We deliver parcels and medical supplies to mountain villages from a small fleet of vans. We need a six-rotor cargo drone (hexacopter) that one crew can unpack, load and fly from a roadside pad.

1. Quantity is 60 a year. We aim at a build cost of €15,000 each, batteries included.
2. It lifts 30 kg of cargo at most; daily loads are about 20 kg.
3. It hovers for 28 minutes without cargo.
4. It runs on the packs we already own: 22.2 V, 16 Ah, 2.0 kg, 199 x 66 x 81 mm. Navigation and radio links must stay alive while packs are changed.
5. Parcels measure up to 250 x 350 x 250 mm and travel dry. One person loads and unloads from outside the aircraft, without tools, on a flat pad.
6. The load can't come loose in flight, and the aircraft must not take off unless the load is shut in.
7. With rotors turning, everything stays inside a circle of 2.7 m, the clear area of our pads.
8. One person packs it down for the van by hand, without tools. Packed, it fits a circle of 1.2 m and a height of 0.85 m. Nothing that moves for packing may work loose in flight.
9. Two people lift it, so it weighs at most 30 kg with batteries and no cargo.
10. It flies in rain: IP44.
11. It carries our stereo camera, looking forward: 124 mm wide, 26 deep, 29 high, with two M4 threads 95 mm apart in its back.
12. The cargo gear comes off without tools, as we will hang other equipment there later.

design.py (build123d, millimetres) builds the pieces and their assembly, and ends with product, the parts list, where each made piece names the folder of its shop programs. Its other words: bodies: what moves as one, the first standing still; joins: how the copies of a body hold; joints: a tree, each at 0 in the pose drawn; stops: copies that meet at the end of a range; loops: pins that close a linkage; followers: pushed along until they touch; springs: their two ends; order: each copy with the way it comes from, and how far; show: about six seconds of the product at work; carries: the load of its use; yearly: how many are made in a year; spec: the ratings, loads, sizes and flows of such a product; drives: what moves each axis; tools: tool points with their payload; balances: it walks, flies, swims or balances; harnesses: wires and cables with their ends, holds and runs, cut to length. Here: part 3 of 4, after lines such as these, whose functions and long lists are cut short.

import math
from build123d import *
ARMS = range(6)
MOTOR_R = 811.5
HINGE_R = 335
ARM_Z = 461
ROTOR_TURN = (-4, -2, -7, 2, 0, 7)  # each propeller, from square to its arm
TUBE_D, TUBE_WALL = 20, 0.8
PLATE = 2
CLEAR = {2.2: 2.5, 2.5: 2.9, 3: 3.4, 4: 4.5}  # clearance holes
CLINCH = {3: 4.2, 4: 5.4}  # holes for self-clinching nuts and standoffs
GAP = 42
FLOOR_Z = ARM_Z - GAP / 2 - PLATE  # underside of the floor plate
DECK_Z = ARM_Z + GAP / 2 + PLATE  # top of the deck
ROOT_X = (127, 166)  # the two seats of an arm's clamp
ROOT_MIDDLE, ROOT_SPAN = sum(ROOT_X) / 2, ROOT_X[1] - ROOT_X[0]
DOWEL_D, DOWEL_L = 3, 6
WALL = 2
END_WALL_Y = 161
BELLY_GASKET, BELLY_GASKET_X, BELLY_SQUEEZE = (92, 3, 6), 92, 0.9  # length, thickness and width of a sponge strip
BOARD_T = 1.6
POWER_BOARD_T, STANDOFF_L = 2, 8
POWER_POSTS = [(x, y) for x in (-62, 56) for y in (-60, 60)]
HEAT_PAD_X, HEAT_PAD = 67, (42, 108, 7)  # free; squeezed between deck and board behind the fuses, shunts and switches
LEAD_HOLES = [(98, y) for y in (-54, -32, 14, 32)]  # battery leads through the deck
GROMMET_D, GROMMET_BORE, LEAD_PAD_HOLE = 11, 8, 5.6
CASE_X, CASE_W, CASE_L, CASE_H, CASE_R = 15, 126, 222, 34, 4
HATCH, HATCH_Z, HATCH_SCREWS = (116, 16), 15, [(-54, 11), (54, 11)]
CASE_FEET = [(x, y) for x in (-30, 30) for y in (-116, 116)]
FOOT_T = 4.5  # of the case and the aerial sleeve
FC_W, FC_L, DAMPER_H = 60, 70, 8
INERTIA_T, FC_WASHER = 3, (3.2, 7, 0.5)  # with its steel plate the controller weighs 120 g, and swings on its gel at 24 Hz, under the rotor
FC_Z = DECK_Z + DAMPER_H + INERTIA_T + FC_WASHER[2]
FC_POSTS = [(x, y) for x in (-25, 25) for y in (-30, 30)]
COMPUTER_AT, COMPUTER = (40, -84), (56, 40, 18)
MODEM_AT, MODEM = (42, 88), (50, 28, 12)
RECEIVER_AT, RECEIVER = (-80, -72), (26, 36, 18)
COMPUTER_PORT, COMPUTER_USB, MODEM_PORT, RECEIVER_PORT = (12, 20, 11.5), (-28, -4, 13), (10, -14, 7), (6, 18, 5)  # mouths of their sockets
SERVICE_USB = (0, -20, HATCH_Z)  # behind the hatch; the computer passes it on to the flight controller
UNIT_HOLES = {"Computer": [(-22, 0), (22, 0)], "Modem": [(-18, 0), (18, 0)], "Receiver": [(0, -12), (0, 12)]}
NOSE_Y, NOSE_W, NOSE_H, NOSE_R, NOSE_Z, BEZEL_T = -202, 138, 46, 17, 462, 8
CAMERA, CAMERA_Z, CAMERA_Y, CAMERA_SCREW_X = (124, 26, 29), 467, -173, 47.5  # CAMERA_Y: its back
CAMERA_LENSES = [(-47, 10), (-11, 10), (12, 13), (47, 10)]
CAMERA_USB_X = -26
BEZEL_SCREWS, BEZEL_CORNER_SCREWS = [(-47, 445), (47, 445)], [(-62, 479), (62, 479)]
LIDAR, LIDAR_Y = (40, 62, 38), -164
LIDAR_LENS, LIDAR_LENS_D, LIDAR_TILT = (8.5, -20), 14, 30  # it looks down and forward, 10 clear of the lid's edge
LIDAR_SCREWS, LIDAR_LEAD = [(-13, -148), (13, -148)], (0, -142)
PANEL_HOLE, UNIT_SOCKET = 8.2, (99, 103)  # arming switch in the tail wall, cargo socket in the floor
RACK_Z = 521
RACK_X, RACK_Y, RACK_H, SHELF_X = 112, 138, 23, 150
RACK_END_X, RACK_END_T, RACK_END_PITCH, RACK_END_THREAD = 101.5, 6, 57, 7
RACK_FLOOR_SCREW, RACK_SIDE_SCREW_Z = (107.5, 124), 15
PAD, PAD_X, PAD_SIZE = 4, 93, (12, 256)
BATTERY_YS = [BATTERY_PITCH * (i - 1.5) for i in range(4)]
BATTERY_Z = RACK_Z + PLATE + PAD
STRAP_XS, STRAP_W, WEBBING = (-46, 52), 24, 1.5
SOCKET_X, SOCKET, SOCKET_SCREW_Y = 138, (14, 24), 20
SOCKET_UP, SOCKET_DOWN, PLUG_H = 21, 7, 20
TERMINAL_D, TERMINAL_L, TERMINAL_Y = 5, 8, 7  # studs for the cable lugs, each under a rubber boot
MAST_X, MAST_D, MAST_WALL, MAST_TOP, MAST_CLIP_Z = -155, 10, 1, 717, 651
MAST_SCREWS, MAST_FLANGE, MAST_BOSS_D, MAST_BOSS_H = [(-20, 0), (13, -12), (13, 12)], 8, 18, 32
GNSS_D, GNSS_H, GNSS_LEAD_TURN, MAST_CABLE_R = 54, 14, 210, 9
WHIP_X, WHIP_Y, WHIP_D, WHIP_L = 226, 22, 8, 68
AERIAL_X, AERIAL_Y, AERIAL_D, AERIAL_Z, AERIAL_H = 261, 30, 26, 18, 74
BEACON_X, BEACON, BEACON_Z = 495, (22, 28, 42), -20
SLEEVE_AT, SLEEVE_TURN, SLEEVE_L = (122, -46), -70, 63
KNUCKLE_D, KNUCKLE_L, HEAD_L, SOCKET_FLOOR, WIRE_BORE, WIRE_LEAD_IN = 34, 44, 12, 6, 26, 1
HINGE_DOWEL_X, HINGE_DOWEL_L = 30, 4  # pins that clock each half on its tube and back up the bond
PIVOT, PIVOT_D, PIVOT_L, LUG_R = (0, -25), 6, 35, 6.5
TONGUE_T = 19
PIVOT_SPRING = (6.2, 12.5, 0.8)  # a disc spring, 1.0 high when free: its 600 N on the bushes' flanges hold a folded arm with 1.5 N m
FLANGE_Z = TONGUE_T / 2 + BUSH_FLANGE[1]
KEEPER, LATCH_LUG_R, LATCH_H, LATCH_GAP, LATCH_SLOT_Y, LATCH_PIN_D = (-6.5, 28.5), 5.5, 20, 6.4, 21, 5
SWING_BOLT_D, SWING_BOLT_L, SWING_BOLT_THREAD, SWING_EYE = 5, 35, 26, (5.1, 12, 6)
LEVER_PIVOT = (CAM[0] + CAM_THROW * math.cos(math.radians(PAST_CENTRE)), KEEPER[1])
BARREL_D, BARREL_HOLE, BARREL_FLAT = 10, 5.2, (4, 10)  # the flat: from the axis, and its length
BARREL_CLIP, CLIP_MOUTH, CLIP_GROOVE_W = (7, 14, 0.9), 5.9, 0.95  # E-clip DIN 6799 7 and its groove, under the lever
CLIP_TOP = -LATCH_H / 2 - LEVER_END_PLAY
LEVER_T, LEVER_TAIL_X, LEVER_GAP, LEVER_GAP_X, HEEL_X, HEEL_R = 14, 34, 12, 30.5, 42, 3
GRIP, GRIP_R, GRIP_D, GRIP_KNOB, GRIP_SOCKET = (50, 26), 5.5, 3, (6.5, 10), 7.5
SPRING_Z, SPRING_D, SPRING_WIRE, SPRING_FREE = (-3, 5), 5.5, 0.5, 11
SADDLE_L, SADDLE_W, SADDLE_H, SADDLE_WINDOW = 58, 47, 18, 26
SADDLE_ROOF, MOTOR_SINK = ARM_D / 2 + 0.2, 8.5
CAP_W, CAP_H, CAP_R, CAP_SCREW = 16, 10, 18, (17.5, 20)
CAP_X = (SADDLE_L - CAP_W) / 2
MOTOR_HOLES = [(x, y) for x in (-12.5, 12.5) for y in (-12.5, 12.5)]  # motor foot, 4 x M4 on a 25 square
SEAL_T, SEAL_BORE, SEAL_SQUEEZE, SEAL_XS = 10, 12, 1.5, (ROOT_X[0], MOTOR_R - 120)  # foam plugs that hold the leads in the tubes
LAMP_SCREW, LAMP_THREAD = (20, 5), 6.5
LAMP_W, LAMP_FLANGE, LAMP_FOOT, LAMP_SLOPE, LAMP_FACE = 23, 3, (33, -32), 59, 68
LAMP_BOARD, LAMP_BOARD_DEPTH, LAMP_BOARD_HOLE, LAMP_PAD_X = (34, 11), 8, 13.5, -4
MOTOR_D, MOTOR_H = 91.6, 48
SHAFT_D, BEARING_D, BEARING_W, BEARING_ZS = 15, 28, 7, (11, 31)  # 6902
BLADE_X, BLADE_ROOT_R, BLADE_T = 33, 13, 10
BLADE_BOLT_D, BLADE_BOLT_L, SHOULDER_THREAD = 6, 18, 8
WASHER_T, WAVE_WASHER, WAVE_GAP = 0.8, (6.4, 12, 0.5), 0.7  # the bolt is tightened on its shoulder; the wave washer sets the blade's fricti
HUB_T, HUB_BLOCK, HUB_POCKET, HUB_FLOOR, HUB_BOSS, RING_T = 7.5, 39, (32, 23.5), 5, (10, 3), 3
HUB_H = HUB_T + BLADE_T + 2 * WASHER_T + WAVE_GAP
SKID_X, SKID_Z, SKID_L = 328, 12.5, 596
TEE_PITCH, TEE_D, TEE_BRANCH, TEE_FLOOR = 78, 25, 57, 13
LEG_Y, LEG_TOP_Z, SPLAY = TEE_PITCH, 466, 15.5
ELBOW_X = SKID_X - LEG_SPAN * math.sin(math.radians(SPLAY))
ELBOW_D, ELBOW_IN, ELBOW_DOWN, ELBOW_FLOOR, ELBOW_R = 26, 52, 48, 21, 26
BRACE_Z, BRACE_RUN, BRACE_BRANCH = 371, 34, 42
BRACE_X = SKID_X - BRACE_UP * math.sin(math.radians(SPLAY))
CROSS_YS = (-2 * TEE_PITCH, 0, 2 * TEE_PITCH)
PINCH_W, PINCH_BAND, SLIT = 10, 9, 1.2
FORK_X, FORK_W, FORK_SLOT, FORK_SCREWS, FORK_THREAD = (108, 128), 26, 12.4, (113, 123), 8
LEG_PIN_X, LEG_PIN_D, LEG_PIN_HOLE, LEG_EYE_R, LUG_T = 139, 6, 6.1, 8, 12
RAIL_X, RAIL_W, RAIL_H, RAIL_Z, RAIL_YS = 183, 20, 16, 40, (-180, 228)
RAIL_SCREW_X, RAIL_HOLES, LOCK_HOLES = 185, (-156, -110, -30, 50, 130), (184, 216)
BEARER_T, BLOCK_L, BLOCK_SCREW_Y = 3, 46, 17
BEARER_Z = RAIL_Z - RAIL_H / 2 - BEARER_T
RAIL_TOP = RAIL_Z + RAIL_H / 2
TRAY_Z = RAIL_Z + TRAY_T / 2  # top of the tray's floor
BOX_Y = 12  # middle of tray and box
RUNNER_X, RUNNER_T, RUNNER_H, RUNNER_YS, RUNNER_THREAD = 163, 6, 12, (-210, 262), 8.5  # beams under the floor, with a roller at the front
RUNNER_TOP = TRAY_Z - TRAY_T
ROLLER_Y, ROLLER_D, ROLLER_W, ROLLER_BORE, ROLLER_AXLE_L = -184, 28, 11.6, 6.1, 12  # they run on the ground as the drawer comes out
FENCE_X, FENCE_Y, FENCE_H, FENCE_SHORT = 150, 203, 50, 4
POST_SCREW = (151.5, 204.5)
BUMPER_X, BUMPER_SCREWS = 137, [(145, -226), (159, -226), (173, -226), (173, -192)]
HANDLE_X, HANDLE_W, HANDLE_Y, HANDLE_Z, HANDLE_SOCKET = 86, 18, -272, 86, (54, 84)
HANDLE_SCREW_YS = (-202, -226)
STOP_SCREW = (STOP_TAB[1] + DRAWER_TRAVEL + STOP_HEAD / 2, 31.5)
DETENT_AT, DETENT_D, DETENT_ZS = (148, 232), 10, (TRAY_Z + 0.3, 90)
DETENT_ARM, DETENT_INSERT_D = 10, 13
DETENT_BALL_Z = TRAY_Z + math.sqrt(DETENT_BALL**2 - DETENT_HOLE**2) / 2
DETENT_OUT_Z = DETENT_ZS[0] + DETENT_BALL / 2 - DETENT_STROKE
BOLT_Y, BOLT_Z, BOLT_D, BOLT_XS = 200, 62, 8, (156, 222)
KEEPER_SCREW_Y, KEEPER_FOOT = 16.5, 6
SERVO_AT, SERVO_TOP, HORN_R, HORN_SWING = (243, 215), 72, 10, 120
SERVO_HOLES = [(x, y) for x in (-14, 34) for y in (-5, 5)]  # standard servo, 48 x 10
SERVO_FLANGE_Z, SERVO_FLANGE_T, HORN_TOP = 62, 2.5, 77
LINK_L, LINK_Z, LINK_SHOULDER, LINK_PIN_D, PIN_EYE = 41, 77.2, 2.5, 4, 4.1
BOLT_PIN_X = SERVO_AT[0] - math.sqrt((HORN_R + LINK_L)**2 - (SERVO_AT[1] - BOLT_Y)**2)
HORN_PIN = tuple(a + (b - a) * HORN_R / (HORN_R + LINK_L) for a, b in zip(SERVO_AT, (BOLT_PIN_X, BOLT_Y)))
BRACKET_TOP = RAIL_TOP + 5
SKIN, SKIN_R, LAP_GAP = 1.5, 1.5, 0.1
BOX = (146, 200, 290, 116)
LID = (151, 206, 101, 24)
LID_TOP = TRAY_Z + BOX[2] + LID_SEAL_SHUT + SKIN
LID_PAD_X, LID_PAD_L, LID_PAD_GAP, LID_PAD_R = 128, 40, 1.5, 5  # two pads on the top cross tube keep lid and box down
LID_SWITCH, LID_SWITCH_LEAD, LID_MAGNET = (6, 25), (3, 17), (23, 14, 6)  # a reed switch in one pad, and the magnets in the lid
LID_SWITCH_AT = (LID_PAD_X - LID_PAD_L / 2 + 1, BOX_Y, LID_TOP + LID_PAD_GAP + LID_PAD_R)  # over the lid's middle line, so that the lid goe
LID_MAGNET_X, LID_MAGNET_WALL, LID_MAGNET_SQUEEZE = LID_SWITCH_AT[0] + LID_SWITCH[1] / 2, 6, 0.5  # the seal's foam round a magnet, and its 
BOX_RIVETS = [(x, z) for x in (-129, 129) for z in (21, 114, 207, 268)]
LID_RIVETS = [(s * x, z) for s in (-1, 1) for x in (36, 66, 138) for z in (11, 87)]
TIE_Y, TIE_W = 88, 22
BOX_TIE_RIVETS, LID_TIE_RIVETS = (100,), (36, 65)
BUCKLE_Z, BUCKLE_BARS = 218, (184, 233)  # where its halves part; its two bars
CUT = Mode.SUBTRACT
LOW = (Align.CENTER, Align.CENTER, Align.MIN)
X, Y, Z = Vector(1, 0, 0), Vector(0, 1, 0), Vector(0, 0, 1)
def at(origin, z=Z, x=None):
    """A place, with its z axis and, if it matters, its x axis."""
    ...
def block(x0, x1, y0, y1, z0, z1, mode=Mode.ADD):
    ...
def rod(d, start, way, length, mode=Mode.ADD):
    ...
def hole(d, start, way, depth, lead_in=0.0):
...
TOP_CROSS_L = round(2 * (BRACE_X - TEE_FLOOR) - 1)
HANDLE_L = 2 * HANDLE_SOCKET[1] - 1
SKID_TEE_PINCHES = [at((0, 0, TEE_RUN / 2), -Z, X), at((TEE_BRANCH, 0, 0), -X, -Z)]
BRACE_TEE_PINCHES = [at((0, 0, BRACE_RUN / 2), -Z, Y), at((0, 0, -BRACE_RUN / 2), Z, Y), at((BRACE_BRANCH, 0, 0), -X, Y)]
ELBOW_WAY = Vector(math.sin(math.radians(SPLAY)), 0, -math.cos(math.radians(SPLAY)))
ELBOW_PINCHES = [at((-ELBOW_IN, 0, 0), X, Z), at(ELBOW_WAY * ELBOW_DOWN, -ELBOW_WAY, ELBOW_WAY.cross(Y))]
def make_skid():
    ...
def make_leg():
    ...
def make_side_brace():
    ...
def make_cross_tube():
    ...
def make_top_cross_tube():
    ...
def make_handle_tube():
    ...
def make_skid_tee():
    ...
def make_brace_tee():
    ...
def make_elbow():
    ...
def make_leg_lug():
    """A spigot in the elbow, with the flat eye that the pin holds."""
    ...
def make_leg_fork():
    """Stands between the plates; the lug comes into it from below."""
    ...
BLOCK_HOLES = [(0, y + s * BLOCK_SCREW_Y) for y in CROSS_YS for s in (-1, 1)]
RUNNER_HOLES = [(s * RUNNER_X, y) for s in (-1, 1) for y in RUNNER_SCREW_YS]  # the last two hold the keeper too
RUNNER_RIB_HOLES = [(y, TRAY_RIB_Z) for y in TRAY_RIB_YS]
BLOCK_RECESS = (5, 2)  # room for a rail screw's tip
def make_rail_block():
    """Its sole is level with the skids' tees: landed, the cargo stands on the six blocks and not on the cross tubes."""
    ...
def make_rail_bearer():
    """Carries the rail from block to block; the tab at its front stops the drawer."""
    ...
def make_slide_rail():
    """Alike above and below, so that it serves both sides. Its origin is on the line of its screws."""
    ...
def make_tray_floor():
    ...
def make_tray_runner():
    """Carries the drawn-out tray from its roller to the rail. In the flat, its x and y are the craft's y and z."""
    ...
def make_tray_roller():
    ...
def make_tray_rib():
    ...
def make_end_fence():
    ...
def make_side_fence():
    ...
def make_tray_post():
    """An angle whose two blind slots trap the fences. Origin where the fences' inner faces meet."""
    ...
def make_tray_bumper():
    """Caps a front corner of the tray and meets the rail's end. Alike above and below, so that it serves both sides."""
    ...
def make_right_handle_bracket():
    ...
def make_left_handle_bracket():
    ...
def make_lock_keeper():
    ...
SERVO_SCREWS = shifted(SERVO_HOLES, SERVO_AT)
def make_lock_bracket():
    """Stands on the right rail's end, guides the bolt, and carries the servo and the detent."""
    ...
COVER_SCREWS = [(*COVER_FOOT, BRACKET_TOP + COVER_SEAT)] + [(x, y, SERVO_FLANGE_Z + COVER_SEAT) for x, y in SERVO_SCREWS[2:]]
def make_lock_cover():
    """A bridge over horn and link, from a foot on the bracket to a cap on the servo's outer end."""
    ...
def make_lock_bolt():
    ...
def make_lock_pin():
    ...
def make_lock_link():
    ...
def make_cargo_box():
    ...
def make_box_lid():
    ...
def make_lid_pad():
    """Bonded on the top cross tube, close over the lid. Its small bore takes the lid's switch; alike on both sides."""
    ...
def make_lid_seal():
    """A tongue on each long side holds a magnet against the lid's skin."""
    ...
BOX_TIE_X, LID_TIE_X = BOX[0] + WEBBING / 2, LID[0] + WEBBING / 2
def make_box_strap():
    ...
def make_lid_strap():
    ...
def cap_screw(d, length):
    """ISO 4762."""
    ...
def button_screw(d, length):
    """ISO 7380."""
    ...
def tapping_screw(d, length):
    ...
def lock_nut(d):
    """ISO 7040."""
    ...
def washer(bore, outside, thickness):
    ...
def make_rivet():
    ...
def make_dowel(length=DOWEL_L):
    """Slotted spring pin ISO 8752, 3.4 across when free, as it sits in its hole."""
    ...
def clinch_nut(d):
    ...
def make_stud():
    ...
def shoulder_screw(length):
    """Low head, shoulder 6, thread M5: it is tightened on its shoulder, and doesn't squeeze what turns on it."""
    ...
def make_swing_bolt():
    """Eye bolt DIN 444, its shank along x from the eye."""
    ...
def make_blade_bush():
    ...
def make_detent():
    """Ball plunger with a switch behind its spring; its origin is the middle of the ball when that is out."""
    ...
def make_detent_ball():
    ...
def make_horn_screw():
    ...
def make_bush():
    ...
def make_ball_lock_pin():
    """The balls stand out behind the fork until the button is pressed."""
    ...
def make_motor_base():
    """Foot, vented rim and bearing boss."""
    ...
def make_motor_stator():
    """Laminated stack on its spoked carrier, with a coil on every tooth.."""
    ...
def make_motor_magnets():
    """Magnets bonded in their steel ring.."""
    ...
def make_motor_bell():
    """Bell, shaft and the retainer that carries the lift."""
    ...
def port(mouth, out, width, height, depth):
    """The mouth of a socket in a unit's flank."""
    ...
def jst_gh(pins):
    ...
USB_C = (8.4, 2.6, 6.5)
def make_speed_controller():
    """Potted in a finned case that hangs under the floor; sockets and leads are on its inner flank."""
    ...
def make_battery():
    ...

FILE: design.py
def make_battery_socket():
    with BuildPart() as part:
        with BuildSketch(Plane.XY.offset(-SOCKET_DOWN)):
            RectangleRounded(*SOCKET, 1.5)
        extrude(amount=SOCKET_DOWN + SOCKET_UP)
        with BuildSketch():
            SlotOverall(2 * SOCKET_SCREW_Y + 12, 12, rotation=90)
            with GridLocations(0, 2 * SOCKET_SCREW_Y, 1, 2):
                Circle(CLEAR[4] / 2, mode=CUT)
        extrude(amount=3)
        for s in (-1, 1):
            rod(TERMINAL_D, (0, s * TERMINAL_Y, -SOCKET_DOWN), -Z, TERMINAL_L)
    return part.part


def make_battery_plug():
    x = SOCKET[0] / 2
    with BuildPart() as part:
        with BuildSketch():
            RectangleRounded(SOCKET[0] + 1, SOCKET[1] + 1, 1.5)
        extrude(amount=PLUG_H)
        extrude(Plane.XZ * outline([(x, 2), (x + 1.5, 2), (x + 1.5, -14), (x + 6, -16), (x + 4, -11), (x + 4, 6), (x + 7, 11), (x + 5, 12), (x, 7)]), 7, both=True)  # latch
    return part.part


def make_grommet():
    bore, waist = GROMMET_BORE / 2, GROMMET_D / 2
    return turned([(bore, -3.5), (7.5, -3.5), (7.5, -PLATE), (waist, -PLATE), (waist, 0), (7.5, 0), (7.5, 1.5), (bore, 1.5)])


def make_heat_pad():
    """Takes the 63 W that the power board loses in the heaviest hover to the deck, at 0.45 K a watt."""
    with BuildPart() as part:
        Box(*HEAT_PAD, align=LOW)
    return part.part


def make_damper():
    """A gel bobbin, M3 male below and female above."""
    return turned([(0, -4), (1.5, -4), (1.5, 0), (4, 0), (3.2, DAMPER_H / 2), (4, DAMPER_H), (1.5, DAMPER_H), (1.5, DAMPER_H - 4.5), (0, DAMPER_H - 4.5)])


def cased_unit(size, holes, *ports):
    with BuildPart() as part:
        with BuildSketch():
            RectangleRounded(size[0], size[1], 3)
        extrude(amount=size[2])
        chamfer(part.faces().sort_by(Axis.Z)[-1].edges(), 1)
        for x, y in holes:
            hole(3, (x, y, 0), Z, 6)
        for mouth, out, sizes in ports:
            port(mouth, out, *sizes)
    return part.part


def make_computer():
    return cased_unit(COMPUTER, UNIT_HOLES["Computer"], (COMPUTER_PORT, Y, jst_gh(7)), (COMPUTER_USB, -X, USB_C), (SERVICE_USB, -Y, USB_C))


def make_modem():
    return cased_unit(MODEM, UNIT_HOLES["Modem"], (MODEM_PORT, -Y, jst_gh(4)))


def make_receiver():
    return cased_unit(RECEIVER, UNIT_HOLES["Receiver"])


def make_stereo_camera():
    with BuildPart() as part:
        with BuildSketch(Plane.XZ):
            SlotOverall(CAMERA[0], CAMERA[2])
        extrude(amount=CAMERA[1])
        for x, d in CAMERA_LENSES:
            hole(d - 4, (x, -CAMERA[1], 0), Y, 2.5, 2)
        for s in (-1, 1):
            hole(4, (s * CAMERA_SCREW_X, 0, 0), -Y, 8)
        port((CAMERA_USB_X, 0, 0), Y, *USB_C)
    return part.part


def make_range_finder():
    w, length, h = LIDAR
    beam = -Z.rotate(Axis.X, -LIDAR_TILT)
    section = outline([(-w / 2, 0), (-w / 2, -h / 2), (2 - w / 2, -h), (w / 2 - 2, -h), (w / 2, -h / 2), (w / 2, 0)], 2)
    seam = section - offset(section, -0.5)
    with BuildPart() as part:
        extrude(Plane.XZ * section, length / 2, both=True)
        extrude(Plane.XZ.offset(length / 2 - 5) * seam, 0.5, mode=CUT)  # of the front cover
        for s in (-1, 1):
            hole(LIDAR_LENS_D, Vector(s * LIDAR_LENS[0], LIDAR_LENS[1], -h) - beam * 5, beam, 12)
            for z in (-4, 4 - h):
                hole(4, (s * 14, -length / 2, z), Y, 1.5)
                rod(3.2, (s * 14, 0.4 - length / 2, z), Y, 1.1)  # the cover's screws
                hole(1.5, (s * 14, -length / 2, z), Y, 1.2)
        for x, y in LIDAR_SCREWS:
            hole(3, (x, y - LIDAR_Y, 0), -Z, 6)
    return part.part


def make_gnss_receiver():
    with BuildPart() as part:
        rod(GNSS_D, (0, 0, 0), Z, GNSS_H)
        fillet(part.edges().filter_by(GeomType.CIRCLE), 3.5)
        rod(7, (0, 0, 5), X, GNSS_D / 2 + 1)
    return part.part


def make_aerial():
    return turned([(0, 0), (AERIAL_D / 2, 0), (AERIAL_D / 2, 24), (11, AERIAL_H - 2), (9.5, AERIAL_H), (0, AERIAL_H)])


def make_whip():
    return turned([(0, 0), (WHIP_D / 2, 0), (WHIP_D / 2, 1 - WHIP_L), (WHIP_D / 2 - 1, -WHIP_L), (0, -WHIP_L)])


def make_beacon():
    with BuildPart() as part:
        with BuildSketch():
            RectangleRounded(BEACON[0], BEACON[1], 5)
        extrude(amount=-BEACON[2])
        fillet(part.faces().sort_by(Axis.Z)[0].edges(), 2)
    return part.part


def make_arming_switch():
    return turned([(0, 4), (3, 4), (3, 2), (5, 2), (5.5, 1.5), (5.5, 0), (4, 0), (4, -13), (0, -13)])


def make_unit_socket():
    return turned([(0, 9), (4, 9), (4, 2), (5.5, 2), (5.5, 0), (4, 0), (4, -9), (0, -9)])


def thin_nut(d, flats):
    with BuildPart() as part:
        with BuildSketch():
            RegularPolygon(flats / 2, 6, major_radius=False)
            Circle(d / 2, mode=CUT)
        extrude(amount=2.5)
    return part.part


def make_lid_switch():
    """A sealed reed switch along x, with the start of its lead."""
    with BuildPart() as part:
        rod(LID_SWITCH[0], (0, 0, 0), X, LID_SWITCH[1])
        rod(LID_SWITCH_LEAD[0], (0, 0, 0), X, LID_SWITCH[1] + LID_SWITCH_LEAD[1])
    return part.part


def make_lid_magnet():
    return pierced(RectangleRounded(*LID_MAGNET[:2], 1), [], LID_MAGNET[2])


def make_skid_cap():
    r, bore = TUBE_D / 2, TUBE_D / 2 - TUBE_WALL
    return turned([(0, 4), (r - 2, 4), (r, 2), (r, 0), (bore, 0), (bore, -4), (bore + 0.3, -4), (bore, -10), (r - 2, -12), (r - 3, -12), (r - 3, 0), (0, 0)])


def make_servo():
    """Its origin is on the output's axis, under the flange."""
    with BuildPart() as part:
        extrude(Plane.XY.offset(-28) * outline([(-10, -10), (30, -10), (30, 10), (-10, 10)], 2), 28 + SERVO_TOP - SERVO_FLANGE_Z)
        block(-17.5, 37.5, -9.5, 9.5, 0, SERVO_FLANGE_T)
        for x, y in SERVO_HOLES:
            hole(CLEAR[3], (x, y, 0), Z, SERVO_FLANGE_T)
        hole(6.1, (0, 0, SERVO_TOP - SERVO_FLANGE_Z), -Z, 8)
    return part.part


def make_servo_horn():
    with BuildPart() as part:
        rod(6, (0, 0, -8), Z, 10)
        extrude(Plane.XY.offset(0.5) * belt([(0, 0, 6.5), (HORN_R, 0, 4.5)]), HORN_TOP - SERVO_TOP - 0.5)
        hole(3, (HORN_R, 0, 0), Z, 6)
    return part.part


def buckle_loop(x, bar_z, z0, z1):
    """The two cheeks of a buckle half, and the bar between them that the strap goes round."""
    for s in (-1, 1):
        block(BOX[0] + 1.8, BOX[0] + 12, s * (TIE_W / 2 + 0.5), s * 15, z0, z1)
    rod(2 * FOLD_R - WEBBING, (x + FOLD_R, -13, bar_z), Y, 26)


def make_buckle_socket():
    x = BOX[0] + 1.8
    with BuildPart() as part:
        block(x, x + 10.2, -15, 15, BUCKLE_BARS[0] + 6, BUCKLE_Z)
        buckle_loop(BOX_TIE_X, BUCKLE_BARS[0], BUCKLE_BARS[0] - 5, BUCKLE_BARS[0] + 6)
        block(x + 2, x + 8.2, -13, 13, BUCKLE_Z - 25, BUCKLE_Z, CUT)
        for s in (-1, 1):
            hole(14, (x, s * 18, BUCKLE_Z - 14), X, 11)
    return part.part


def make_buckle_plug():
    x = BOX[0] + 1.8
    with BuildPart() as part:
        block(x, x + 10.2, -15, 15, BUCKLE_Z, BUCKLE_BARS[1] - 6)
        buckle_loop(LID_TIE_X, BUCKLE_BARS[1], BUCKLE_BARS[1] - 6, BUCKLE_BARS[1] + 5)
        for y0, y1 in ((-12.9, -9), (-2, 2), (9, 12.9)):
            block(x + 2.1, x + 8.1, y0, y1, BUCKLE_Z - 22, BUCKLE_Z)
    return part.part


# ======================================================================= where the copies stand
def down(points, z):
    """Screws that go down into the work at height z."""
    return [Pos(x, y, z) for x, y in points]


def up(points, z):
    return [Pos(x, y, z) * FLIP for x, y in points]


def both_sides(places, about=(0, 0)):
    return places + [Pos(about) * Rot(0, 0, 180) * Pos(about).inverse() * p for p in places]


def each(frames, places):
    return [frame * place for frame in frames for place in places]


def along(start, way):
    """The place of a tube."""
    return at(start, Vector(way).cross(X if abs(Vector(way).X) < 0.9 else Y), way)


FLIP = Rot(180, 0, 0)
MIDDLE, DECK = Pos(0, 0, ARM_Z), Pos(0, 0, DECK_Z)
ARM = [MIDDLE * Rot(0, 0, 60 * k) for k in ARMS]
HINGE = each(ARM, [Pos(HINGE_R, 0, 0)])
TIP = each(ARM, [Pos(MOTOR_R, 0, 0)])

MOTOR = each(TIP, [Pos(0, 0, SADDLE_H)])
HUB = [motor * Pos(0, 0, MOTOR_H) * Rot(0, 0, 90 + turn) for motor, turn in zip(MOTOR, ROTOR_TURN)]
BLADE_SEATS = both_sides([Pos(BLADE_X, 0, HUB_T)])
BLADES = each(BLADE_SEATS, [Pos(0, 0, WASHER_T + BLADE_T / 2)])
LAMP = each(TIP, [Location(LAMP_PLANE)])
RACK_TOP = RACK_Z + PLATE
TRAY = Pos(0, BOX_Y, TRAY_Z)
LID_AT = Pos(0, BOX_Y, LID_TOP) * FLIP
TIES = both_sides([Pos(0, BOX_Y + s * TIE_Y, 0) for s in (-1, 1)], (0, BOX_Y))
LEG_UP = -ELBOW_WAY
SKID_TEES = both_sides([at((SKID_X, i * TEE_PITCH, SKID_Z), -Y if i < 0 else Y, LEG_UP if i % 2 else -X) for i in range(-2, 3)])
BRACE_TEES = both_sides([at((BRACE_X, 0, BRACE_Z), Y, -X)] + [at((BRACE_X, s * LEG_Y, BRACE_Z), LEG_UP * s, Y * -s) for s in (-1, 1)])
ELBOWS = both_sides([Pos(ELBOW_X, s * LEG_Y, LEG_TOP_Z) for s in (-1, 1)])
WHIP_CLAMPS = [MIDDLE * Pos(s * WHIP_X, 0, 0) for s in (1, -1)]
MAST_FOOT = DECK * Pos(MAST_X, 0, 0)
MAST_TURN = Rot(0, 0, GNSS_LEAD_TURN)
SLEEVE = DECK * Pos(SLEEVE_AT) * Rot(0, 0, SLEEVE_TURN)
PINCHES = (each(SKID_TEES, [pinch_screw(p, TEE_D) for p in SKID_TEE_PINCHES]) + each(BRACE_TEES, [pinch_screw(p, TEE_D) for p in BRACE_TEE_PINCHES])
           + each(ELBOWS, [pinch_screw(p, ELBOW_D) for p in ELBOW_PINCHES]) + each(WHIP_CLAMPS, [pinch_screw(RING_PINCH, RING_D)]) + [MAST_FOOT * pinch_screw(MAST_PINCH, MAST_BOSS_D)])
UNDER_POSTS = [p for p in ROOT_SCREWS if any(math.dist(p, post) < 1 for post in RACK_POSTS)]


def carton_rivets(size, ends, ties):
    return ([at((x, s * size[1], z), Y * s) for s in (-1, 1) for x, z in ends]
            + [at((s * (size[0] + WEBBING), t * TIE_Y, z), X * s) for s in (-1, 1) for t in (-1, 1) for z in ties])


PLACES = {
    "Floor plate": [Pos(0, 0, FLOOR_Z)],
    "Deck": [Pos(0, 0, DECK_Z - PLATE)],
    "Plate nut": down(FLOOR_NUTS, FLOOR_Z + PLATE) + up(DECK_NUTS, DECK_Z - PLATE),
    "Lower clamp": each(ARM, [Pos(ROOT_MIDDLE, 0, 0) * FLIP]),
    "Upper clamp": each(ARM, [Pos(ROOT_MIDDLE, 0, 0)]),
    "Root dowel": each(ARM, [Pos(ROOT_X[0], 0, 1 - GAP / 2)]),
    "Plate screw": up(ROOT_SCREWS + FORK_HOLES, FLOOR_Z) + down(FORK_HOLES, DECK_Z),
    "Clamp screw": down([p for p in ROOT_SCREWS if p not in UNDER_POSTS], DECK_Z),
    "Leg fork": both_sides([MIDDLE * Pos(0, s * LEG_Y, 0) for s in (-1, 1)]),
    "Corner wall": each([MIDDLE], both_sides([Pos(), FLIP])),
    "Tail wall": [MIDDLE],
    "Nose": [MIDDLE],
    "Bezel": [MIDDLE],
    "Wall screw": up(WALL_HOLES, FLOOR_Z),
    "Bezel screw": [at((x, NOSE_Y + BEZEL_T - 3, z), -Y) for x, z in BEZEL_SCREWS],
    "Bezel corner screw": [at((x, NOSE_Y + BEZEL_T - 3, z), -Y) for x, z in BEZEL_CORNER_SCREWS],
    "Stereo camera": [Pos(0, CAMERA_Y, CAMERA_Z)],
    "Camera screw": [at((s * CAMERA_SCREW_X, WALL / 2 - END_WALL_Y, CAMERA_Z), Y) for s in (-1, 1)],
    "Range finder": [Pos(0, LIDAR_Y, FLOOR_Z)],
    "Arming switch": [at((0, END_WALL_Y + WALL / 2, ARM_Z), Y, X)],
    "Cargo socket": up([UNIT_SOCKET], FLOOR_Z),
    "Socket nut": [at((0, END_WALL_Y - WALL / 2, ARM_Z), -Y, X)] + down([UNIT_SOCKET], FLOOR_Z + PLATE),
    "Speed controller": each(ARM, [Pos(0, 0, FLOOR_Z - ARM_Z)]),
    "Belly cover": [Pos(0, 0, FLOOR_Z)],
    "Belly gasket": each(ARM, [at((BELLY_GASKET_X, 0, FLOOR_Z - ARM_Z), X, -Y)]),
    "Belly screw": up(FLOOR_NUTS, FLOOR_Z - 3),
    "Power board": [Pos(0, 0, DECK_Z - STANDOFF_L) * FLIP],
    "Heat pad": [Pos(HEAT_PAD_X, 0, DECK_Z - PLATE - HEAT_PAD[2])],
    "Board spacer": up(POWER_POSTS, DECK_Z),
    "Board screw": up(POWER_POSTS, DECK_Z - STANDOFF_L - POWER_BOARD_T),
    "Grommet": down(LEAD_HOLES, DECK_Z),
    "Damper": down(shifted(FC_POSTS, (CASE_X, 0)), DECK_Z),
    "Inertia plate": [Pos(CASE_X, 0, DECK_Z + DAMPER_H)],
    "Controller washer": down(shifted(FC_POSTS, (CASE_X, 0)), FC_Z - FC_WASHER[2]),
    "Flight controller": [Pos(CASE_X, 0, FC_Z)],
    "Damper screw": down(shifted(FC_POSTS, (CASE_X, 0)), FC_Z + BOARD_T),
    "Computer": [DECK * Pos(COMPUTER_AT)],
    "Modem": [DECK * Pos(MODEM_AT)],
    "Receiver": [DECK * Pos(RECEIVER_AT)],
    "Unit screw": up(UNIT_SCREWS, DECK_Z - PLATE) + down(LIDAR_SCREWS, FLOOR_Z + PLATE),
    "Case gasket": [DECK * Pos(CASE_X, 0, 0)],
    "Case": [DECK * Pos(CASE_X, 0, 0)],
    "Case screw": down(CASE_FEET + SLEEVE_HOLES, DECK_Z + FOOT_T),
    "Case hatch": [DECK * Pos(CASE_X, 0, 0)],
    "Hatch screw": [DECK * at((CASE_X + x, -CASE_L / 2 - WALL, z), -Y) for x, z in HATCH_SCREWS],
    "Stud": down(RACK_POSTS, DECK_Z + 10),
    "Rack post": down(RACK_POSTS, DECK_Z),
    "Rack floor": [Pos(0, 0, RACK_Z)],
    "Post screw": down(RACK_POSTS, RACK_TOP),
    "Rack side": [at((0, y, RACK_TOP), -Y, X) for y in (-RACK_Y, RACK_Y + PLATE)],
    "Rack end": both_sides([at((RACK_END_X, 0, RACK_TOP), X, Y)]),
    "Rack end screw": up(RACK_END_SCREWS, RACK_Z),
    "Rack corner A": both_sides([Pos(0, 0, RACK_TOP)]),
    "Rack corner B": both_sides([Pos(0, 0, RACK_TOP)]),
    "Rack screw": up(quarters([RACK_FLOOR_SCREW]), RACK_Z) + [at((x, y, RACK_TOP + RACK_SIDE_SCREW_Z), (0, y, 0)) for x, y in quarters([(RACK_FLOOR_SCREW[0], RACK_Y + PLATE)])],
    "Battery pad": both_sides([Pos(PAD_X, 0, RACK_TOP)]),
    "Battery": [Pos(0, y, BATTERY_Z) for y in BATTERY_YS],
    "Battery strap": [Pos(x, 0, 0) * Rot(0, 0, 90) for x in STRAP_XS],
    "Battery socket": [Pos(SOCKET_X, y, RACK_TOP) for y in BATTERY_YS],
    "Battery plug": [Pos(SOCKET_X, y, RACK_TOP + SOCKET_UP) for y in BATTERY_YS],
    "Socket screw": down(SOCKET_SCREWS, RACK_TOP + 3),
    "Shelf nut": up(SOCKET_SCREWS, RACK_Z),
    "Mast foot": [MAST_FOOT],
    "Mast screw": each([MAST_FOOT], down(MAST_SCREWS, MAST_FLANGE)),
    "Mast": [along((MAST_X, 0, DECK_Z + 3), Z)],
    "Mast clip": [Pos(MAST_X, 0, MAST_CLIP_Z) * MAST_TURN],
    "Mast head": [Pos(MAST_X, 0, MAST_TOP)],
    "GNSS receiver": [Pos(MAST_X, 0, MAST_TOP) * MAST_TURN],
    "Whip clamp": WHIP_CLAMPS,
    "Whip aerial": each(WHIP_CLAMPS, [Pos(0, WHIP_Y, 2)]),
    "Aerial clamp": [MIDDLE * Pos(AERIAL_X, 0, 0)],
    "Telemetry aerial": [MIDDLE * Pos(AERIAL_X, AERIAL_Y, AERIAL_Z)],
    "Beacon clamp": [MIDDLE * Pos(BEACON_X, 0, 0)],
    "Beacon": [MIDDLE * Pos(BEACON_X, 0, BEACON_Z)],
    "Ring screw": [MIDDLE * Pos(x, 0, 0) * Pos(SIDE_SCREW) for x in (AERIAL_X, BEACON_X)],
    "Aerial sleeve": [SLEEVE],
    "Arm stub": each(ARM, [Pos(STUB_START, 0, 0)]),
    "Hinge fork": HINGE,
    "Hinge tongue": HINGE,
    "Hinge dowel": each(HINGE, [Pos(s * HINGE_DOWEL_X, 0, -KNUCKLE_D / 2) for s in (-1, 1)]),
    "Hinge bush": each(HINGE, down([PIVOT], TONGUE_T / 2) + up([PIVOT], -TONGUE_T / 2)),
    "Hinge pivot": each(HINGE, down([PIVOT], KNUCKLE_D / 2)),
    "Pivot spring": each(HINGE, down([PIVOT], FLANGE_Z)),
    "Pivot washer": each(HINGE, up([PIVOT], -KNUCKLE_D / 2)),
    "Pivot nut": each(HINGE, up([PIVOT], KNUCKLE_D / 2 - PIVOT_L)),
    "Latch lever": HINGE,
    "Latch pin": each(HINGE, down([KEEPER], LATCH_H / 2)),
    "Swing bolt": each(HINGE, [Pos(KEEPER)]),
    "Latch barrel": each(HINGE, [Pos(LEVER_PIVOT)]),
    "Barrel clip": each(HINGE, [at((*LEVER_PIVOT, CLIP_TOP - BARREL_CLIP[2]), Z, -Y)]),
    "Latch nut": each(HINGE, [Pos(LEVER_PIVOT) * at((BARREL_FLAT[0], 0, 0), X, Y)]),
    "Jam nut": each(HINGE, [Pos(LEVER_PIVOT) * at((-BARREL_FLAT[0], 0, 0), -X, Y)]),
    "Catch pin": each(HINGE, [Pos(GRIP)]),
    "Lever grip": each(HINGE, down([GRIP], LEVER_T / 2)),
    "Latch spring": each(HINGE, down([GRIP], SPRING_Z[0])),
    "Arm tube": each(HINGE, [Pos(SOCKET_FLOOR, 0, 0)]),
    "Lead seal": each(ARM, [at((x - SEAL_T / 2, 0, 0), X) for x in SEAL_XS]),
    "Motor saddle": TIP,
    "Saddle cap": each(TIP, both_sides([Pos(CAP_X, 0, 0)])),
    "Tip dowel": each(TIP, [Pos(CAP_X, 0, -CAP_R)]),
    "Cap screw": each(TIP, up(quarters([CAP_SCREW]), -CAP_H)),
    "Motor base": MOTOR,
    "Motor stator": MOTOR,
    "Motor bearing": each(MOTOR, [Pos(0, 0, z) for z in BEARING_ZS]),
    "Motor magnets": MOTOR,
    "Motor bell": each(HUB, [Pos(0, 0, -MOTOR_H)]),
    "Motor screw": each(TIP, up(MOTOR_HOLES, SADDLE_ROOF)),
    "Lamp housing": TIP,
    "Lamp screw": each(TIP, [at((SADDLE_L / 2 + LAMP_FLANGE, s * LAMP_SCREW[0], LAMP_SCREW[1]), X) for s in (-1, 1)]),
    "Lamp board": each(LAMP, [Pos(0, 0, -LAMP_BOARD_DEPTH)]),
    "Lamp board screw": each(LAMP, [Pos(LAMP_BOARD_HOLE, 0, BOARD_T - LAMP_BOARD_DEPTH)]),
    "Lamp lens": each(LAMP, [Pos(0, 0, -2)]),
    "Hub": HUB,
    "Hub screw": each(HUB, down(PROP_HOLES, HUB_FLOOR)),
    "Hub ring": each(HUB, [Pos(0, 0, HUB_H)]),
    "Blade washer": each(each(HUB, BLADE_SEATS), [Pos(), Pos(0, 0, WASHER_T + BLADE_T)]),
    "Wave washer": each(each(HUB, BLADE_SEATS), [Pos(0, 0, 2 * WASHER_T + BLADE_T)]),
    "Blade bush": each(HUB, BLADES),
    "Blade bolt": each(each(HUB, BLADE_SEATS), [Pos(0, 0, HUB_H + RING_T - HUB_T)]),
    "Blade CCW": each(HUB[0::2], BLADES),
    "Blade CW": each(HUB[1::2], BLADES),
    "Skid": both_sides([along((SKID_X, -SKID_L / 2, SKID_Z), Y)]),
    "Skid cap": both_sides([at((SKID_X, s * SKID_L / 2, SKID_Z), Y * s) for s in (-1, 1)]),
    "Skid tee": SKID_TEES,
    "Leg": both_sides([along(Vector(SKID_X, s * LEG_Y, SKID_Z) + LEG_UP * TEE_FLOOR, LEG_UP) for s in (-1, 1)]),
    "Brace tee": BRACE_TEES,
    "Side brace": both_sides([along((BRACE_X, -BRACE_L / 2, BRACE_Z), Y)]),
    "Cross tube": [Pos(-CROSS_L / 2, y, SKID_Z) for y in CROSS_YS],
    "Top cross tube": [Pos(-TOP_CROSS_L / 2, 0, BRACE_Z)],
    "Lid pad": [Pos(s * LID_PAD_X, 0, BRACE_Z) for s in (1, -1)],
    "Lid switch": [Pos(*LID_SWITCH_AT)],
    "Elbow": ELBOWS,
    "Leg lug": both_sides([Pos(LEG_PIN_X, s * LEG_Y, LEG_TOP_Z) for s in (-1, 1)]),
    "Ball lock pin": both_sides([at((LEG_PIN_X, s * (LEG_Y + FORK_W / 2), LEG_TOP_Z), Y * s, Z) for s in (-1, 1)]),
    "Pinch screw": PINCHES,
    "Pinch nut": each(PINCHES, [Pos(0, 0, -PINCH_W) * FLIP]),
    "Rail block": [Pos(s * RAIL_SCREW_X, y, SKID_Z) for y in CROSS_YS for s in (1, -1)],
    "Block dowel": [Pos(s * RAIL_SCREW_X, y, BEARER_Z - BLOCK_RECESS[1] - DOWEL_L) for y in CROSS_YS for s in (1, -1)],
    "Rail bearer": [Pos(RAIL_SCREW_X, 0, BEARER_Z), Pos(-RAIL_SCREW_X, 0, BEARER_Z + BEARER_T) * Rot(0, 180, 0)],
    "Bearer screw": [Pos(s * RAIL_SCREW_X, y, BEARER_Z + BEARER_T) for s in (1, -1) for _, y in BLOCK_HOLES],
    "Slide rail": [Pos(RAIL_SCREW_X, 0, RAIL_Z), Pos(-RAIL_SCREW_X, 0, RAIL_Z) * Rot(0, 180, 0)],
    "Rail screw": [Pos(s * RAIL_SCREW_X, y, RAIL_TOP) for s in (1, -1) for y in RAIL_HOLES],
    "Lock bracket": [Pos()],
    "Bracket screw": [Pos(RAIL_SCREW_X, y, BRACKET_TOP) for y in LOCK_HOLES],
    "Lock bolt": [Pos(BOLT_XS[0], BOLT_Y, BOLT_Z)],
    "Lock pin": down([(BOLT_PIN_X, BOLT_Y)], HORN_TOP + LINK_SHOULDER),
    "Lock link": [at((BOLT_PIN_X, BOLT_Y, LINK_Z), Z, Vector(HORN_PIN) - Vector(BOLT_PIN_X, BOLT_Y))],
    "Servo": [Pos(*SERVO_AT, SERVO_FLANGE_Z)],
    "Servo horn": [at((*SERVO_AT, SERVO_TOP), Z, Vector(HORN_PIN) - Vector(SERVO_AT))],
    "Horn screw": down([HORN_PIN], HORN_TOP + LINK_SHOULDER),
    "Servo screw": down(SERVO_SCREWS[:2], SERVO_FLANGE_Z + SERVO_FLANGE_T),
    "Lock cover": [Pos()],
    "Cover screw": [Pos(seat) for seat in COVER_SCREWS],
    "Detent insert": down([DETENT_AT], RAIL_TOP),
    "Detent": down([DETENT_AT], DETENT_OUT_Z),
    "Detent ball": down([DETENT_AT], DETENT_BALL_Z),
    "Tray floor": [Pos(0, 0, RUNNER_TOP)],
    "Tray runner": [at((s * RUNNER_X - RUNNER_T / 2, 0, 0), X, Y) for s in (1, -1)],
    "Runner screw": down(RUNNER_HOLES[:-2], TRAY_Z),
    "Tray roller": [at((s * (RUNNER_X - (RUNNER_T + ROLLER_AXLE_L - ROLLER_W) / 2), ROLLER_Y, ROLLER_D / 2), X * -s) for s in (1, -1)],
    "Roller axle": [at((s * (RUNNER_X - RUNNER_T / 2 - ROLLER_AXLE_L), ROLLER_Y, ROLLER_D / 2), X * -s) for s in (1, -1)],
    "Stop screw": [at((s * (RUNNER_X + RUNNER_T / 2), *STOP_SCREW), X * s) for s in (1, -1)],
    "Tray rib": [Pos(0, y, z) for y, z in RUNNER_RIB_HOLES],
    "Rib screw": [at((s * (RUNNER_X + RUNNER_T / 2), y, z), X * s) for s in (1, -1) for y, z in RUNNER_RIB_HOLES],
    "End fence": each([TRAY], both_sides([at((0, -FENCE_Y, 0), -Y, X)])),
    "Side fence": each([TRAY], both_sides([at((FENCE_X, 0, 0), X, Y)])),
    "Tray post": [TRAY * Pos(corner) * Rot(0, 0, 90 * i) for i, corner in enumerate(quarters([(FENCE_X, FENCE_Y)]))],
    "Tray bumper": [Pos(0, 0, RAIL_Z), Pos(0, 0, RAIL_Z) * Rot(0, 180, 0)],
    "Bumper screw": down([(s * x, y) for s in (1, -1) for x, y in BUMPER_SCREWS], RAIL_TOP),
    "Bumper nut": up([(s * x, y) for s in (1, -1) for x, y in BUMPER_SCREWS], RAIL_TOP - RAIL_H),
    "Right handle bracket": [Pos()],
    "Left handle bracket": [Pos()],
    "Handle tube": [Pos(-HANDLE_L / 2, HANDLE_Y, HANDLE_Z)],
    "Lock keeper": [Pos(RUNNER_X, BOLT_Y, TRAY_Z)],
    "Keeper screw": down(RUNNER_HOLES[-2:], TRAY_Z + KEEPER_FOOT),
    "Tray screw": up(shifted(quarters([POST_SCREW]), (0, BOX_Y)) + [(s * HANDLE_X, y) for s in (1, -1) for y in HANDLE_SCREW_YS], RUNNER_TOP),
    "Cargo box": [TRAY],
    "Box rivet": each([TRAY], carton_rivets(BOX, BOX_RIVETS, BOX_TIE_RIVETS)),
    "Box strap": TIES,
    "Buckle socket": TIES,
    "Box lid": [LID_AT],
    "Lid seal": [LID_AT * Pos(0, 0, SKIN)],
    "Lid magnet": [LID_AT * Pos(s * LID_MAGNET_X, 0, SKIN) for s in (1, -1)],
    "Lid rivet": each([LID_AT], carton_rivets(LID, LID_RIVETS, LID_TIE_RIVETS)),
    "Lid strap": TIES,
    "Buckle plug": TIES,
}


def placed(name, piece):
    return [place * piece for place in PLACES[name]]


if __name__ == "__main__":
    assembly = Compound(children=[
        *placed("Floor plate", make_floor_plate()),  # Floor plate
        *placed("Deck", make_deck()),  # Deck
        *placed("Plate nut", clinch_nut(3)),  # Plate nut
        *placed("Lower clamp", make_lower_clamp()),  # Lower clamp
        *placed("Upper clamp", make_upper_clamp()),  # Upper clamp
        *placed("Root dowel", make_dowel()),  # Root dowel
        *placed("Plate screw", button_screw(4, 8)),  # Plate screw
        *placed("Clamp screw", button_screw(4, 35)),  # Clamp screw
        *placed("Leg fork", make_leg_fork()),  # Leg fork
        *placed("Corner wall", make_corner_wall()),  # Corner wall
        *placed("Tail wall", make_tail_wall()),  # Tail wall
        *placed("Nose", make_nose()),  # Nose
        *placed("Bezel", make_bezel()),  # Bezel
        *placed("Wall screw", tapping_screw(2.9, 9.5)),  # Wall screw
        *placed("Bezel screw", tapping_screw(2.9, 9.5)),  # Bezel screw
        *placed("Bezel corner screw", tapping_screw(2.2, 9.5)),  # Bezel corner screw
        *placed("Stereo camera", make_stereo_camera()),  # Stereo camera
        *placed("Camera screw", button_screw(4, 20)),  # Camera screw
        *placed("Range finder", make_range_finder()),  # Range finder
        *placed("Arming switch", make_arming_switch()),  # Arming switch
        *placed("Cargo socket", make_unit_socket()),  # Cargo socket
        *placed("Socket nut", thin_nut(8, 11)),  # Socket nut
        *placed("Speed controller", make_speed_controller()),  # Speed controller
        *placed("Belly cover", make_belly_cover()),  # Belly cover
        *placed("Belly gasket", make_belly_gasket()),  # Belly gasket
        *placed("Belly screw", button_screw(3, 8)),  # Belly screw
        *placed("Power board", make_power_board()),  # Power board
        *placed("Heat pad", make_heat_pad()),  # Heat pad
        *placed("Board spacer", ring(3, CLINCH[3], 0, STANDOFF_L)),  # Board spacer
        *placed("Board screw", cap_screw(3, 8)),  # Board screw
        *placed("Grommet", make_grommet()),  # Grommet
        *placed("Damper", make_damper()),  # Damper
        *placed("Inertia plate", make_inertia_plate()),  # Inertia plate
        *placed("Controller washer", washer(*FC_WASHER)),  # Controller washer
        *placed("Flight controller", make_flight_controller()),  # Flight controller
        *placed("Damper screw", button_screw(3, 8)),  # Damper screw
        *placed("Computer", make_computer()),  # Computer
        *placed("Modem", make_modem()),  # Modem
        *placed("Receiver", make_receiver()),  # Receiver
        *placed("Unit screw", button_screw(3, 6)),  # Unit screw
        *placed("Case gasket", make_case_gasket()),  # Case gasket
        *placed("Case", make_case()),  # Case
        *placed("Case screw", button_screw(3, 8)),  # Case screw
        *placed("Case hatch", make_case_hatch()),  # Case hatch
        *placed("Hatch screw", tapping_screw(2.2, 6.5)),  # Hatch screw
        *placed("Stud", make_stud()),  # Stud
        *placed("Rack post", make_rack_post()),  # Rack post
        *placed("Rack floor", make_rack_floor()),  # Rack floor
        *placed("Post screw", button_screw(4, 10)),  # Post screw
        *placed("Rack side", make_rack_side()),  # Rack side
        *placed("Rack end", make_rack_end()),  # Rack end
        *placed("Rack end screw", button_screw(3, 8)),  # Rack end screw
        *placed("Rack corner A", make_rack_corner_a()),  # Rack corner A
        *placed("Rack corner B", make_rack_corner_b()),  # Rack corner B
        *placed("Rack screw", tapping_screw(2.9, 9.5)),  # Rack screw
        *placed("Battery pad", make_battery_pad()),  # Battery pad
        *placed("Battery", make_battery()),  # Battery
        *placed("Battery strap", make_battery_strap()),  # Battery strap
        *placed("Battery socket", make_battery_socket()),  # Battery socket
        *placed("Battery plug", make_battery_plug()),  # Battery plug
        *placed("Socket screw", cap_screw(4, 8)),  # Socket screw
        *placed("Shelf nut", clinch_nut(4)),  # Shelf nut
        *placed("Mast foot", make_mast_foot()),  # Mast foot
        *placed("Mast screw", button_screw(3, 12)),  # Mast screw
        *placed("Mast", make_mast()),  # Mast
        *placed("Mast clip", make_mast_clip()),  # Mast clip
        *placed("Mast head", make_mast_head()),  # Mast head
        *placed("GNSS receiver", make_gnss_receiver()),  # GNSS receiver
        *placed("Whip clamp", make_whip_clamp()),  # Whip clamp
        *placed("Whip aerial", make_whip()),  # Whip aerial
        *placed("Aerial clamp", make_aerial_clamp()),  # Aerial clamp
        *placed("Telemetry aerial", make_aerial()),  # Telemetry aerial
        *placed("Beacon clamp", make_beacon_clamp()),  # Beacon clamp
        *placed("Beacon", make_beacon()),  # Beacon
        *placed("Ring screw", tapping_screw(2.9, 13)),  # Ring screw
        *placed("Aerial sleeve", make_aerial_sleeve()),  # Aerial sleeve
        *placed("Arm stub", make_arm_stub()),  # Arm stub
        *placed("Hinge fork", make_hinge_fork()),  # Hinge fork
        *placed("Hinge tongue", make_hinge_tongue()),  # Hinge tongue
        *placed("Hinge dowel", make_dowel(HINGE_DOWEL_L)),  # Hinge dowel
        *placed("Hinge bush", make_bush()),  # Hinge bush
        *placed("Hinge pivot", shoulder_screw(PIVOT_L)),  # Hinge pivot
        *placed("Pivot spring", washer(*PIVOT_SPRING)),  # Pivot spring
        *placed("Pivot washer", washer(6.1, 12, PIVOT_L - KNUCKLE_D)),  # Pivot washer
        *placed("Pivot nut", lock_nut(5)),  # Pivot nut
        *placed("Latch lever", make_latch_lever()),  # Latch lever
        *placed("Latch pin", make_latch_pin()),  # Latch pin
        *placed("Swing bolt", make_swing_bolt()),  # Swing bolt
        *placed("Latch barrel", make_latch_barrel()),  # Latch barrel
        *placed("Barrel clip", make_barrel_clip()),  # Barrel clip
        *placed("Latch nut", lock_nut(SWING_BOLT_D)),  # Latch nut
        *placed("Jam nut", thin_nut(SWING_BOLT_D, 8)),  # Jam nut
        *placed("Catch pin", make_catch_pin()),  # Catch pin
        *placed("Lever grip", make_lever_grip()),  # Lever grip
        *placed("Latch spring", make_latch_spring()),  # Latch spring
        *placed("Arm tube", make_arm_tube()),  # Arm tube
        *placed("Lead seal", make_lead_seal()),  # Lead seal
        *placed("Motor saddle", make_motor_saddle()),  # Motor saddle
        *placed("Saddle cap", make_saddle_cap()),  # Saddle cap
        *placed("Tip dowel", make_dowel()),  # Tip dowel
        *placed("Cap screw", cap_screw(3, 20)),  # Cap screw
        *placed("Motor base", make_motor_base()),  # Motor base
        *placed("Motor stator", make_motor_stator()),  # Motor stator
        *placed("Motor bearing", ring(SHAFT_D, BEARING_D, 0, BEARING_W)),  # Motor bearing
        *placed("Motor magnets", make_motor_magnets()),  # Motor magnets
        *placed("Motor bell", make_motor_bell()),  # Motor bell
        *placed("Motor screw", button_screw(4, 10)),  # Motor screw

        *placed("Lamp housing", make_lamp_housing()),  # Lamp housing
        *placed("Lamp screw", cap_screw(2.5, 8)),  # Lamp screw
        *placed("Lamp board", make_lamp_board()),  # Lamp board
        *placed("Lamp board screw", tapping_screw(2.2, 6.5)),  # Lamp board screw
        *placed("Lamp lens", make_lamp_lens()),  # Lamp lens
        *placed("Hub", make_hub()),  # Hub
        *placed("Hub screw", cap_screw(3, 10)),  # Hub screw
        *placed("Hub ring", make_hub_ring()),  # Hub ring
        *placed("Blade washer", ring(BLADE_BOLT_D + 0.2, 19, 0, WASHER_T)),  # Blade washer
        *placed("Wave washer", washer(*WAVE_WASHER)),  # Wave washer
        *placed("Blade bush", make_blade_bush()),  # Blade bush
        *placed("Blade bolt", shoulder_screw(BLADE_BOLT_L)),  # Blade bolt
        *placed("Blade CCW", make_blade_ccw()),  # Blade CCW
        *placed("Blade CW", make_blade_cw()),  # Blade CW
        *placed("Skid", make_skid()),  # Skid
        *placed("Skid cap", make_skid_cap()),  # Skid cap
        *placed("Skid tee", make_skid_tee()),  # Skid tee
        *placed("Leg", make_leg()),  # Leg
        *placed("Brace tee", make_brace_tee()),  # Brace tee
        *placed("Side brace", make_side_brace()),  # Side brace
        *placed("Cross tube", make_cross_tube()),  # Cross tube
        *placed("Top cross tube", make_top_cross_tube()),  # Top cross tube
        *placed("Lid pad", make_lid_pad()),  # Lid pad
        *placed("Lid switch", make_lid_switch()),  # Lid switch
        *placed("Elbow", make_elbow()),  # Elbow
        *placed("Leg lug", make_leg_lug()),  # Leg lug
        *placed("Ball lock pin", make_ball_lock_pin()),  # Ball lock pin
        *placed("Pinch screw", cap_screw(3, 16)),  # Pinch screw
        *placed("Pinch nut", lock_nut(3)),  # Pinch nut
        *placed("Rail block", make_rail_block()),  # Rail block
        *placed("Block dowel", make_dowel()),  # Block dowel
        *placed("Rail bearer", make_rail_bearer()),  # Rail bearer
        *placed("Bearer screw", tapping_screw(2.9, 9.5)),  # Bearer screw
        *placed("Slide rail", make_slide_rail()),  # Slide rail
        *placed("Rail screw", button_screw(3, 20)),  # Rail screw
        *placed("Lock bracket", make_lock_bracket()),  # Lock bracket
        *placed("Bracket screw", button_screw(3, 25)),  # Bracket screw
        *placed("Lock bolt", make_lock_bolt()),  # Lock bolt
        *placed("Lock pin", make_lock_pin()),  # Lock pin
        *placed("Lock link", make_lock_link()),  # Lock link
        *placed("Servo", make_servo()),  # Servo
        *placed("Servo horn", make_servo_horn()),  # Servo horn
        *placed("Horn screw", make_horn_screw()),  # Horn screw
        *placed("Servo screw", tapping_screw(2.9, 9.5)),  # Servo screw
        *placed("Lock cover", make_lock_cover()),  # Lock cover
        *placed("Cover screw", tapping_screw(2.9, 19)),  # Cover screw
        *placed("Detent insert", washer(DETENT_D, DETENT_INSERT_D, DETENT_ARM)),  # Detent insert
        *placed("Detent", make_detent()),  # Detent
        *placed("Detent ball", make_detent_ball()),  # Detent ball
        *placed("Tray floor", make_tray_floor()),  # Tray floor
        *placed("Tray runner", make_tray_runner()),  # Tray runner
        *placed("Runner screw", button_screw(3, 10)),  # Runner screw
        *placed("Tray roller", make_tray_roller()),  # Tray roller
        *placed("Roller axle", shoulder_screw(ROLLER_AXLE_L)),  # Roller axle
        *placed("Stop screw", cap_screw(5, 8)),  # Stop screw
        *placed("Tray rib", make_tray_rib()),  # Tray rib
        *placed("Rib screw", button_screw(3, 12)),  # Rib screw
        *placed("End fence", make_end_fence()),  # End fence
        *placed("Side fence", make_side_fence()),  # Side fence
        *placed("Tray post", make_tray_post()),  # Tray post
        *placed("Tray bumper", make_tray_bumper()),  # Tray bumper
        *placed("Bumper screw", button_screw(3, 20)),  # Bumper screw
        *placed("Bumper nut", lock_nut(3)),  # Bumper nut
        *placed("Right handle bracket", make_right_handle_bracket()),  # Right handle bracket
        *placed("Left handle bracket", make_left_handle_bracket()),  # Left handle bracket
        *placed("Handle tube", make_handle_tube()),  # Handle tube
        *placed("Lock keeper", make_lock_keeper()),  # Lock keeper
        *placed("Keeper screw", button_screw(3, 16)),  # Keeper screw
        *placed("Tray screw", tapping_screw(2.9, 13)),  # Tray screw
        *placed("Cargo box", make_cargo_box()),  # Cargo box
        *placed("Box rivet", make_rivet()),  # Box rivet
        *placed("Box strap", make_box_strap()),  # Box strap
        *placed("Buckle socket", make_buckle_socket()),  # Buckle socket
        *placed("Box lid", make_box_lid()),  # Box lid
        *placed("Lid seal", make_lid_seal()),  # Lid seal
        *placed("Lid magnet", make_lid_magnet()),  # Lid magnet
        *placed("Lid rivet", make_rivet()),  # Lid rivet
        *placed("Lid strap", make_lid_strap()),  # Lid strap
        *placed("Buckle plug", make_buckle_plug()),  # Buckle plug
    ])


# ======================================================================= the product
def copies(name, start=0, stop=None):
    return [f"{name}-{i + 1}" for i in range(len(PLACES[name]))][start:stop]


def every(*names):
    return [copy for name in names for copy in copies(name)]


def of_arm(k, *names):
    """Arm k's share of pieces that all arms have."""
    return [copy for name in names for copy in copies(name, k * len(PLACES[name]) // 6, (k + 1) * len(PLACES[name]) // 6)]


def blades(k):
    return copies("Blade CW" if k % 2 else "Blade CCW", k - k % 2, k - k % 2 + 2)


def place_of(copy):
    name, _, number = copy.rpartition("-")
    return PLACES[name][int(number) - 1]


def point(place, x=0.0, y=0.0, z=0.0):
    return [round(v, 3) for v in (place * Pos(x, y, z)).position]


def way(place, direction):
    return [round(v, 5) for v in (place * Pos(direction)).position - place.position]


def made(material, finish, *names, **more):
    return {name: {"folder": name.lower().replace(" ", "_"), "material": material, "finish": finish, **more} for name in names}


def standard(size, *names, finish="stainless steel"):
    return {name: {"bought": size, "finish": finish} for name in names}


def unit(name, finish, grams, **more):
    return {"bought": name, "finish": finish, "grams": grams, **more}


def tapped(d, starts, direction, depth, male=False):
    return [{"male": male, "d": d, "pitch": {3: 0.5, 4: 0.7, 5: 0.8, 8: 0.5, 10: 1.5}[d], "from": list(Vector(p)), "to": list(Vector(p) + direction * depth)} for p in starts]


def shouldered(length, finish, grams):
    return unit(f"hardened low-head shoulder screw 6 x {length}, M5", finish, grams, threads=tapped(5, [(0, 0, -length)], -Z, SHOULDER_THREAD, male=True))


HARD_ALLOY, ALLOY, LAMINATE, STAINLESS = "aluminium 7075-T6", "aluminium 6061-T6", "phenolic laminate", "stainless steel 303"
CARBON, ANODISED, NYLON, BLACK, WHITE = "#3a383b anodised", "#1b1b1f anodised", "#29282c plastic", "#141416 plastic", "#f4f3f5 plastic"
MOTOR_NAME = "brushless outrunner motor 8025, 120 rpm/V, 44.4 V, 70 A peak, 36N42P, on two 6902 bearings"
CONNECTOR, SERVO, BUCKLE = "latching battery connector 2-pole 120 A 60 V, anti-spark", "sealed standard servo 5 V 1 N m with position output", "side-release buckle 25 mm"
DETENT = "sealed ball plunger M10, 25 N, with switch"

PIECES = {
    **made(HARD_ALLOY, ANODISED, "Tray floor", "Tray runner", "Rail bearer", "Lock link", "Lower clamp", "Upper clamp", "Leg fork", "Leg lug",
           "Hinge fork", "Hinge tongue", "Latch lever", "Lever grip", "Motor saddle", "Saddle cap", "Hub", "Hub ring"),
    **made(HARD_ALLOY, CARBON, "Arm stub", "Arm tube", "Mast", "Skid", "Leg", "Side brace", "Cross tube", "Top cross tube", "Handle tube"),
    **made(ALLOY, "aluminium", "Rack post"),
    **made(ALLOY, ANODISED, "Floor plate", "Deck", "Rack floor"),  # 60 HRB, soft enough for their self-clinching nuts
    **made(ALLOY, ANODISED, "Tray rib", "Rack end"),
    **made(LAMINATE, NYLON, "Rack side", "End fence", "Side fence"),
    **made("PA12", BLACK, "Corner wall", "Tail wall", "Belly cover"),
    **made("PA12", NYLON, "Nose", "Bezel", "Case", "Case hatch", "Rack corner A", "Rack corner B", "Mast foot", "Mast clip", "Mast head", "Whip clamp", "Aerial clamp", "Beacon clamp", "Aerial sleeve",
           "Lamp housing", "Skid tee", "Brace tee", "Elbow", "Lid pad", "Rail block", "Lock bracket", "Lock cover", "Tray post", "Tray bumper", "Right handle bracket", "Left handle bracket", "Lock keeper"),
    **made("acetal (POM)", NYLON, "Slide rail", "Tray roller"),
    **made(STAINLESS, "stainless steel", "Lock bolt"),
    **made("stainless steel 420", "stainless steel", "Catch pin", "Latch pin", "Latch barrel", "Lock pin"),
    **made("stainless steel 304", "stainless steel", "Inertia plate"),
    **made("stainless steel 304", "stainless steel", "Latch spring"),  # spring-hard wire
    **made("PA6-GF30", "#3d3c44 plastic", "Blade CCW", "Blade CW"),  # paired by their moment, and balanced on the hub
    **made("FR4", "green plastic", "Power board", "Flight controller"),
    **made("FR4", WHITE, "Lamp board"),
    **made("acrylic", "#d9d8e0 plastic", "Lamp lens"),
    **made("PP", WHITE, "Cargo box", "Box lid"),
    **made("fabric", BLACK, "Battery strap", "Box strap", "Lid strap"),
    **made("foam", BLACK, "Case gasket", "Belly gasket", "Battery pad", "Lead seal", "Lid seal"),  # closed-cell
    **standard("ISO7380 M4x8", "Plate screw"),
    **standard("ISO7380 M4x10", "Post screw", "Motor screw"),
    **standard("ISO7380 M4x20", "Camera screw"),
    **standard("ISO7380 M4x35", "Clamp screw"),
    **standard("ISO7380 M3x6", "Unit screw"),
    **standard("ISO7380 M3x8", "Belly screw", "Case screw", "Damper screw", "Rack end screw"),
    **standard("ISO7380 M3x10", "Runner screw"),
    **standard("ISO7380 M3x12", "Mast screw", "Rib screw"),
    **standard("ISO7380 M3x16", "Keeper screw"),
    **standard("ISO7380 M3x20", "Rail screw", "Bumper screw"),
    **standard("ISO7380 M3x25", "Bracket screw"),
    **standard("ISO4762 M2.5x8", "Lamp screw"),
    **standard("ISO4762 M3x8", "Board screw"),
    **standard("ISO4762 M3x10", "Hub screw"),
    **standard("ISO4762 M3x16", "Pinch screw"),
    **standard("ISO4762 M3x20", "Cap screw"),
    **standard("ISO4762 M4x8", "Socket screw"),
    **standard("ISO4762 M5x8", "Stop screw"),
    **standard("TAPPING 2.2x6.5", "Lamp board screw", "Hatch screw"),
    **standard("TAPPING 2.2x9.5", "Bezel corner screw", finish="blackened steel"),
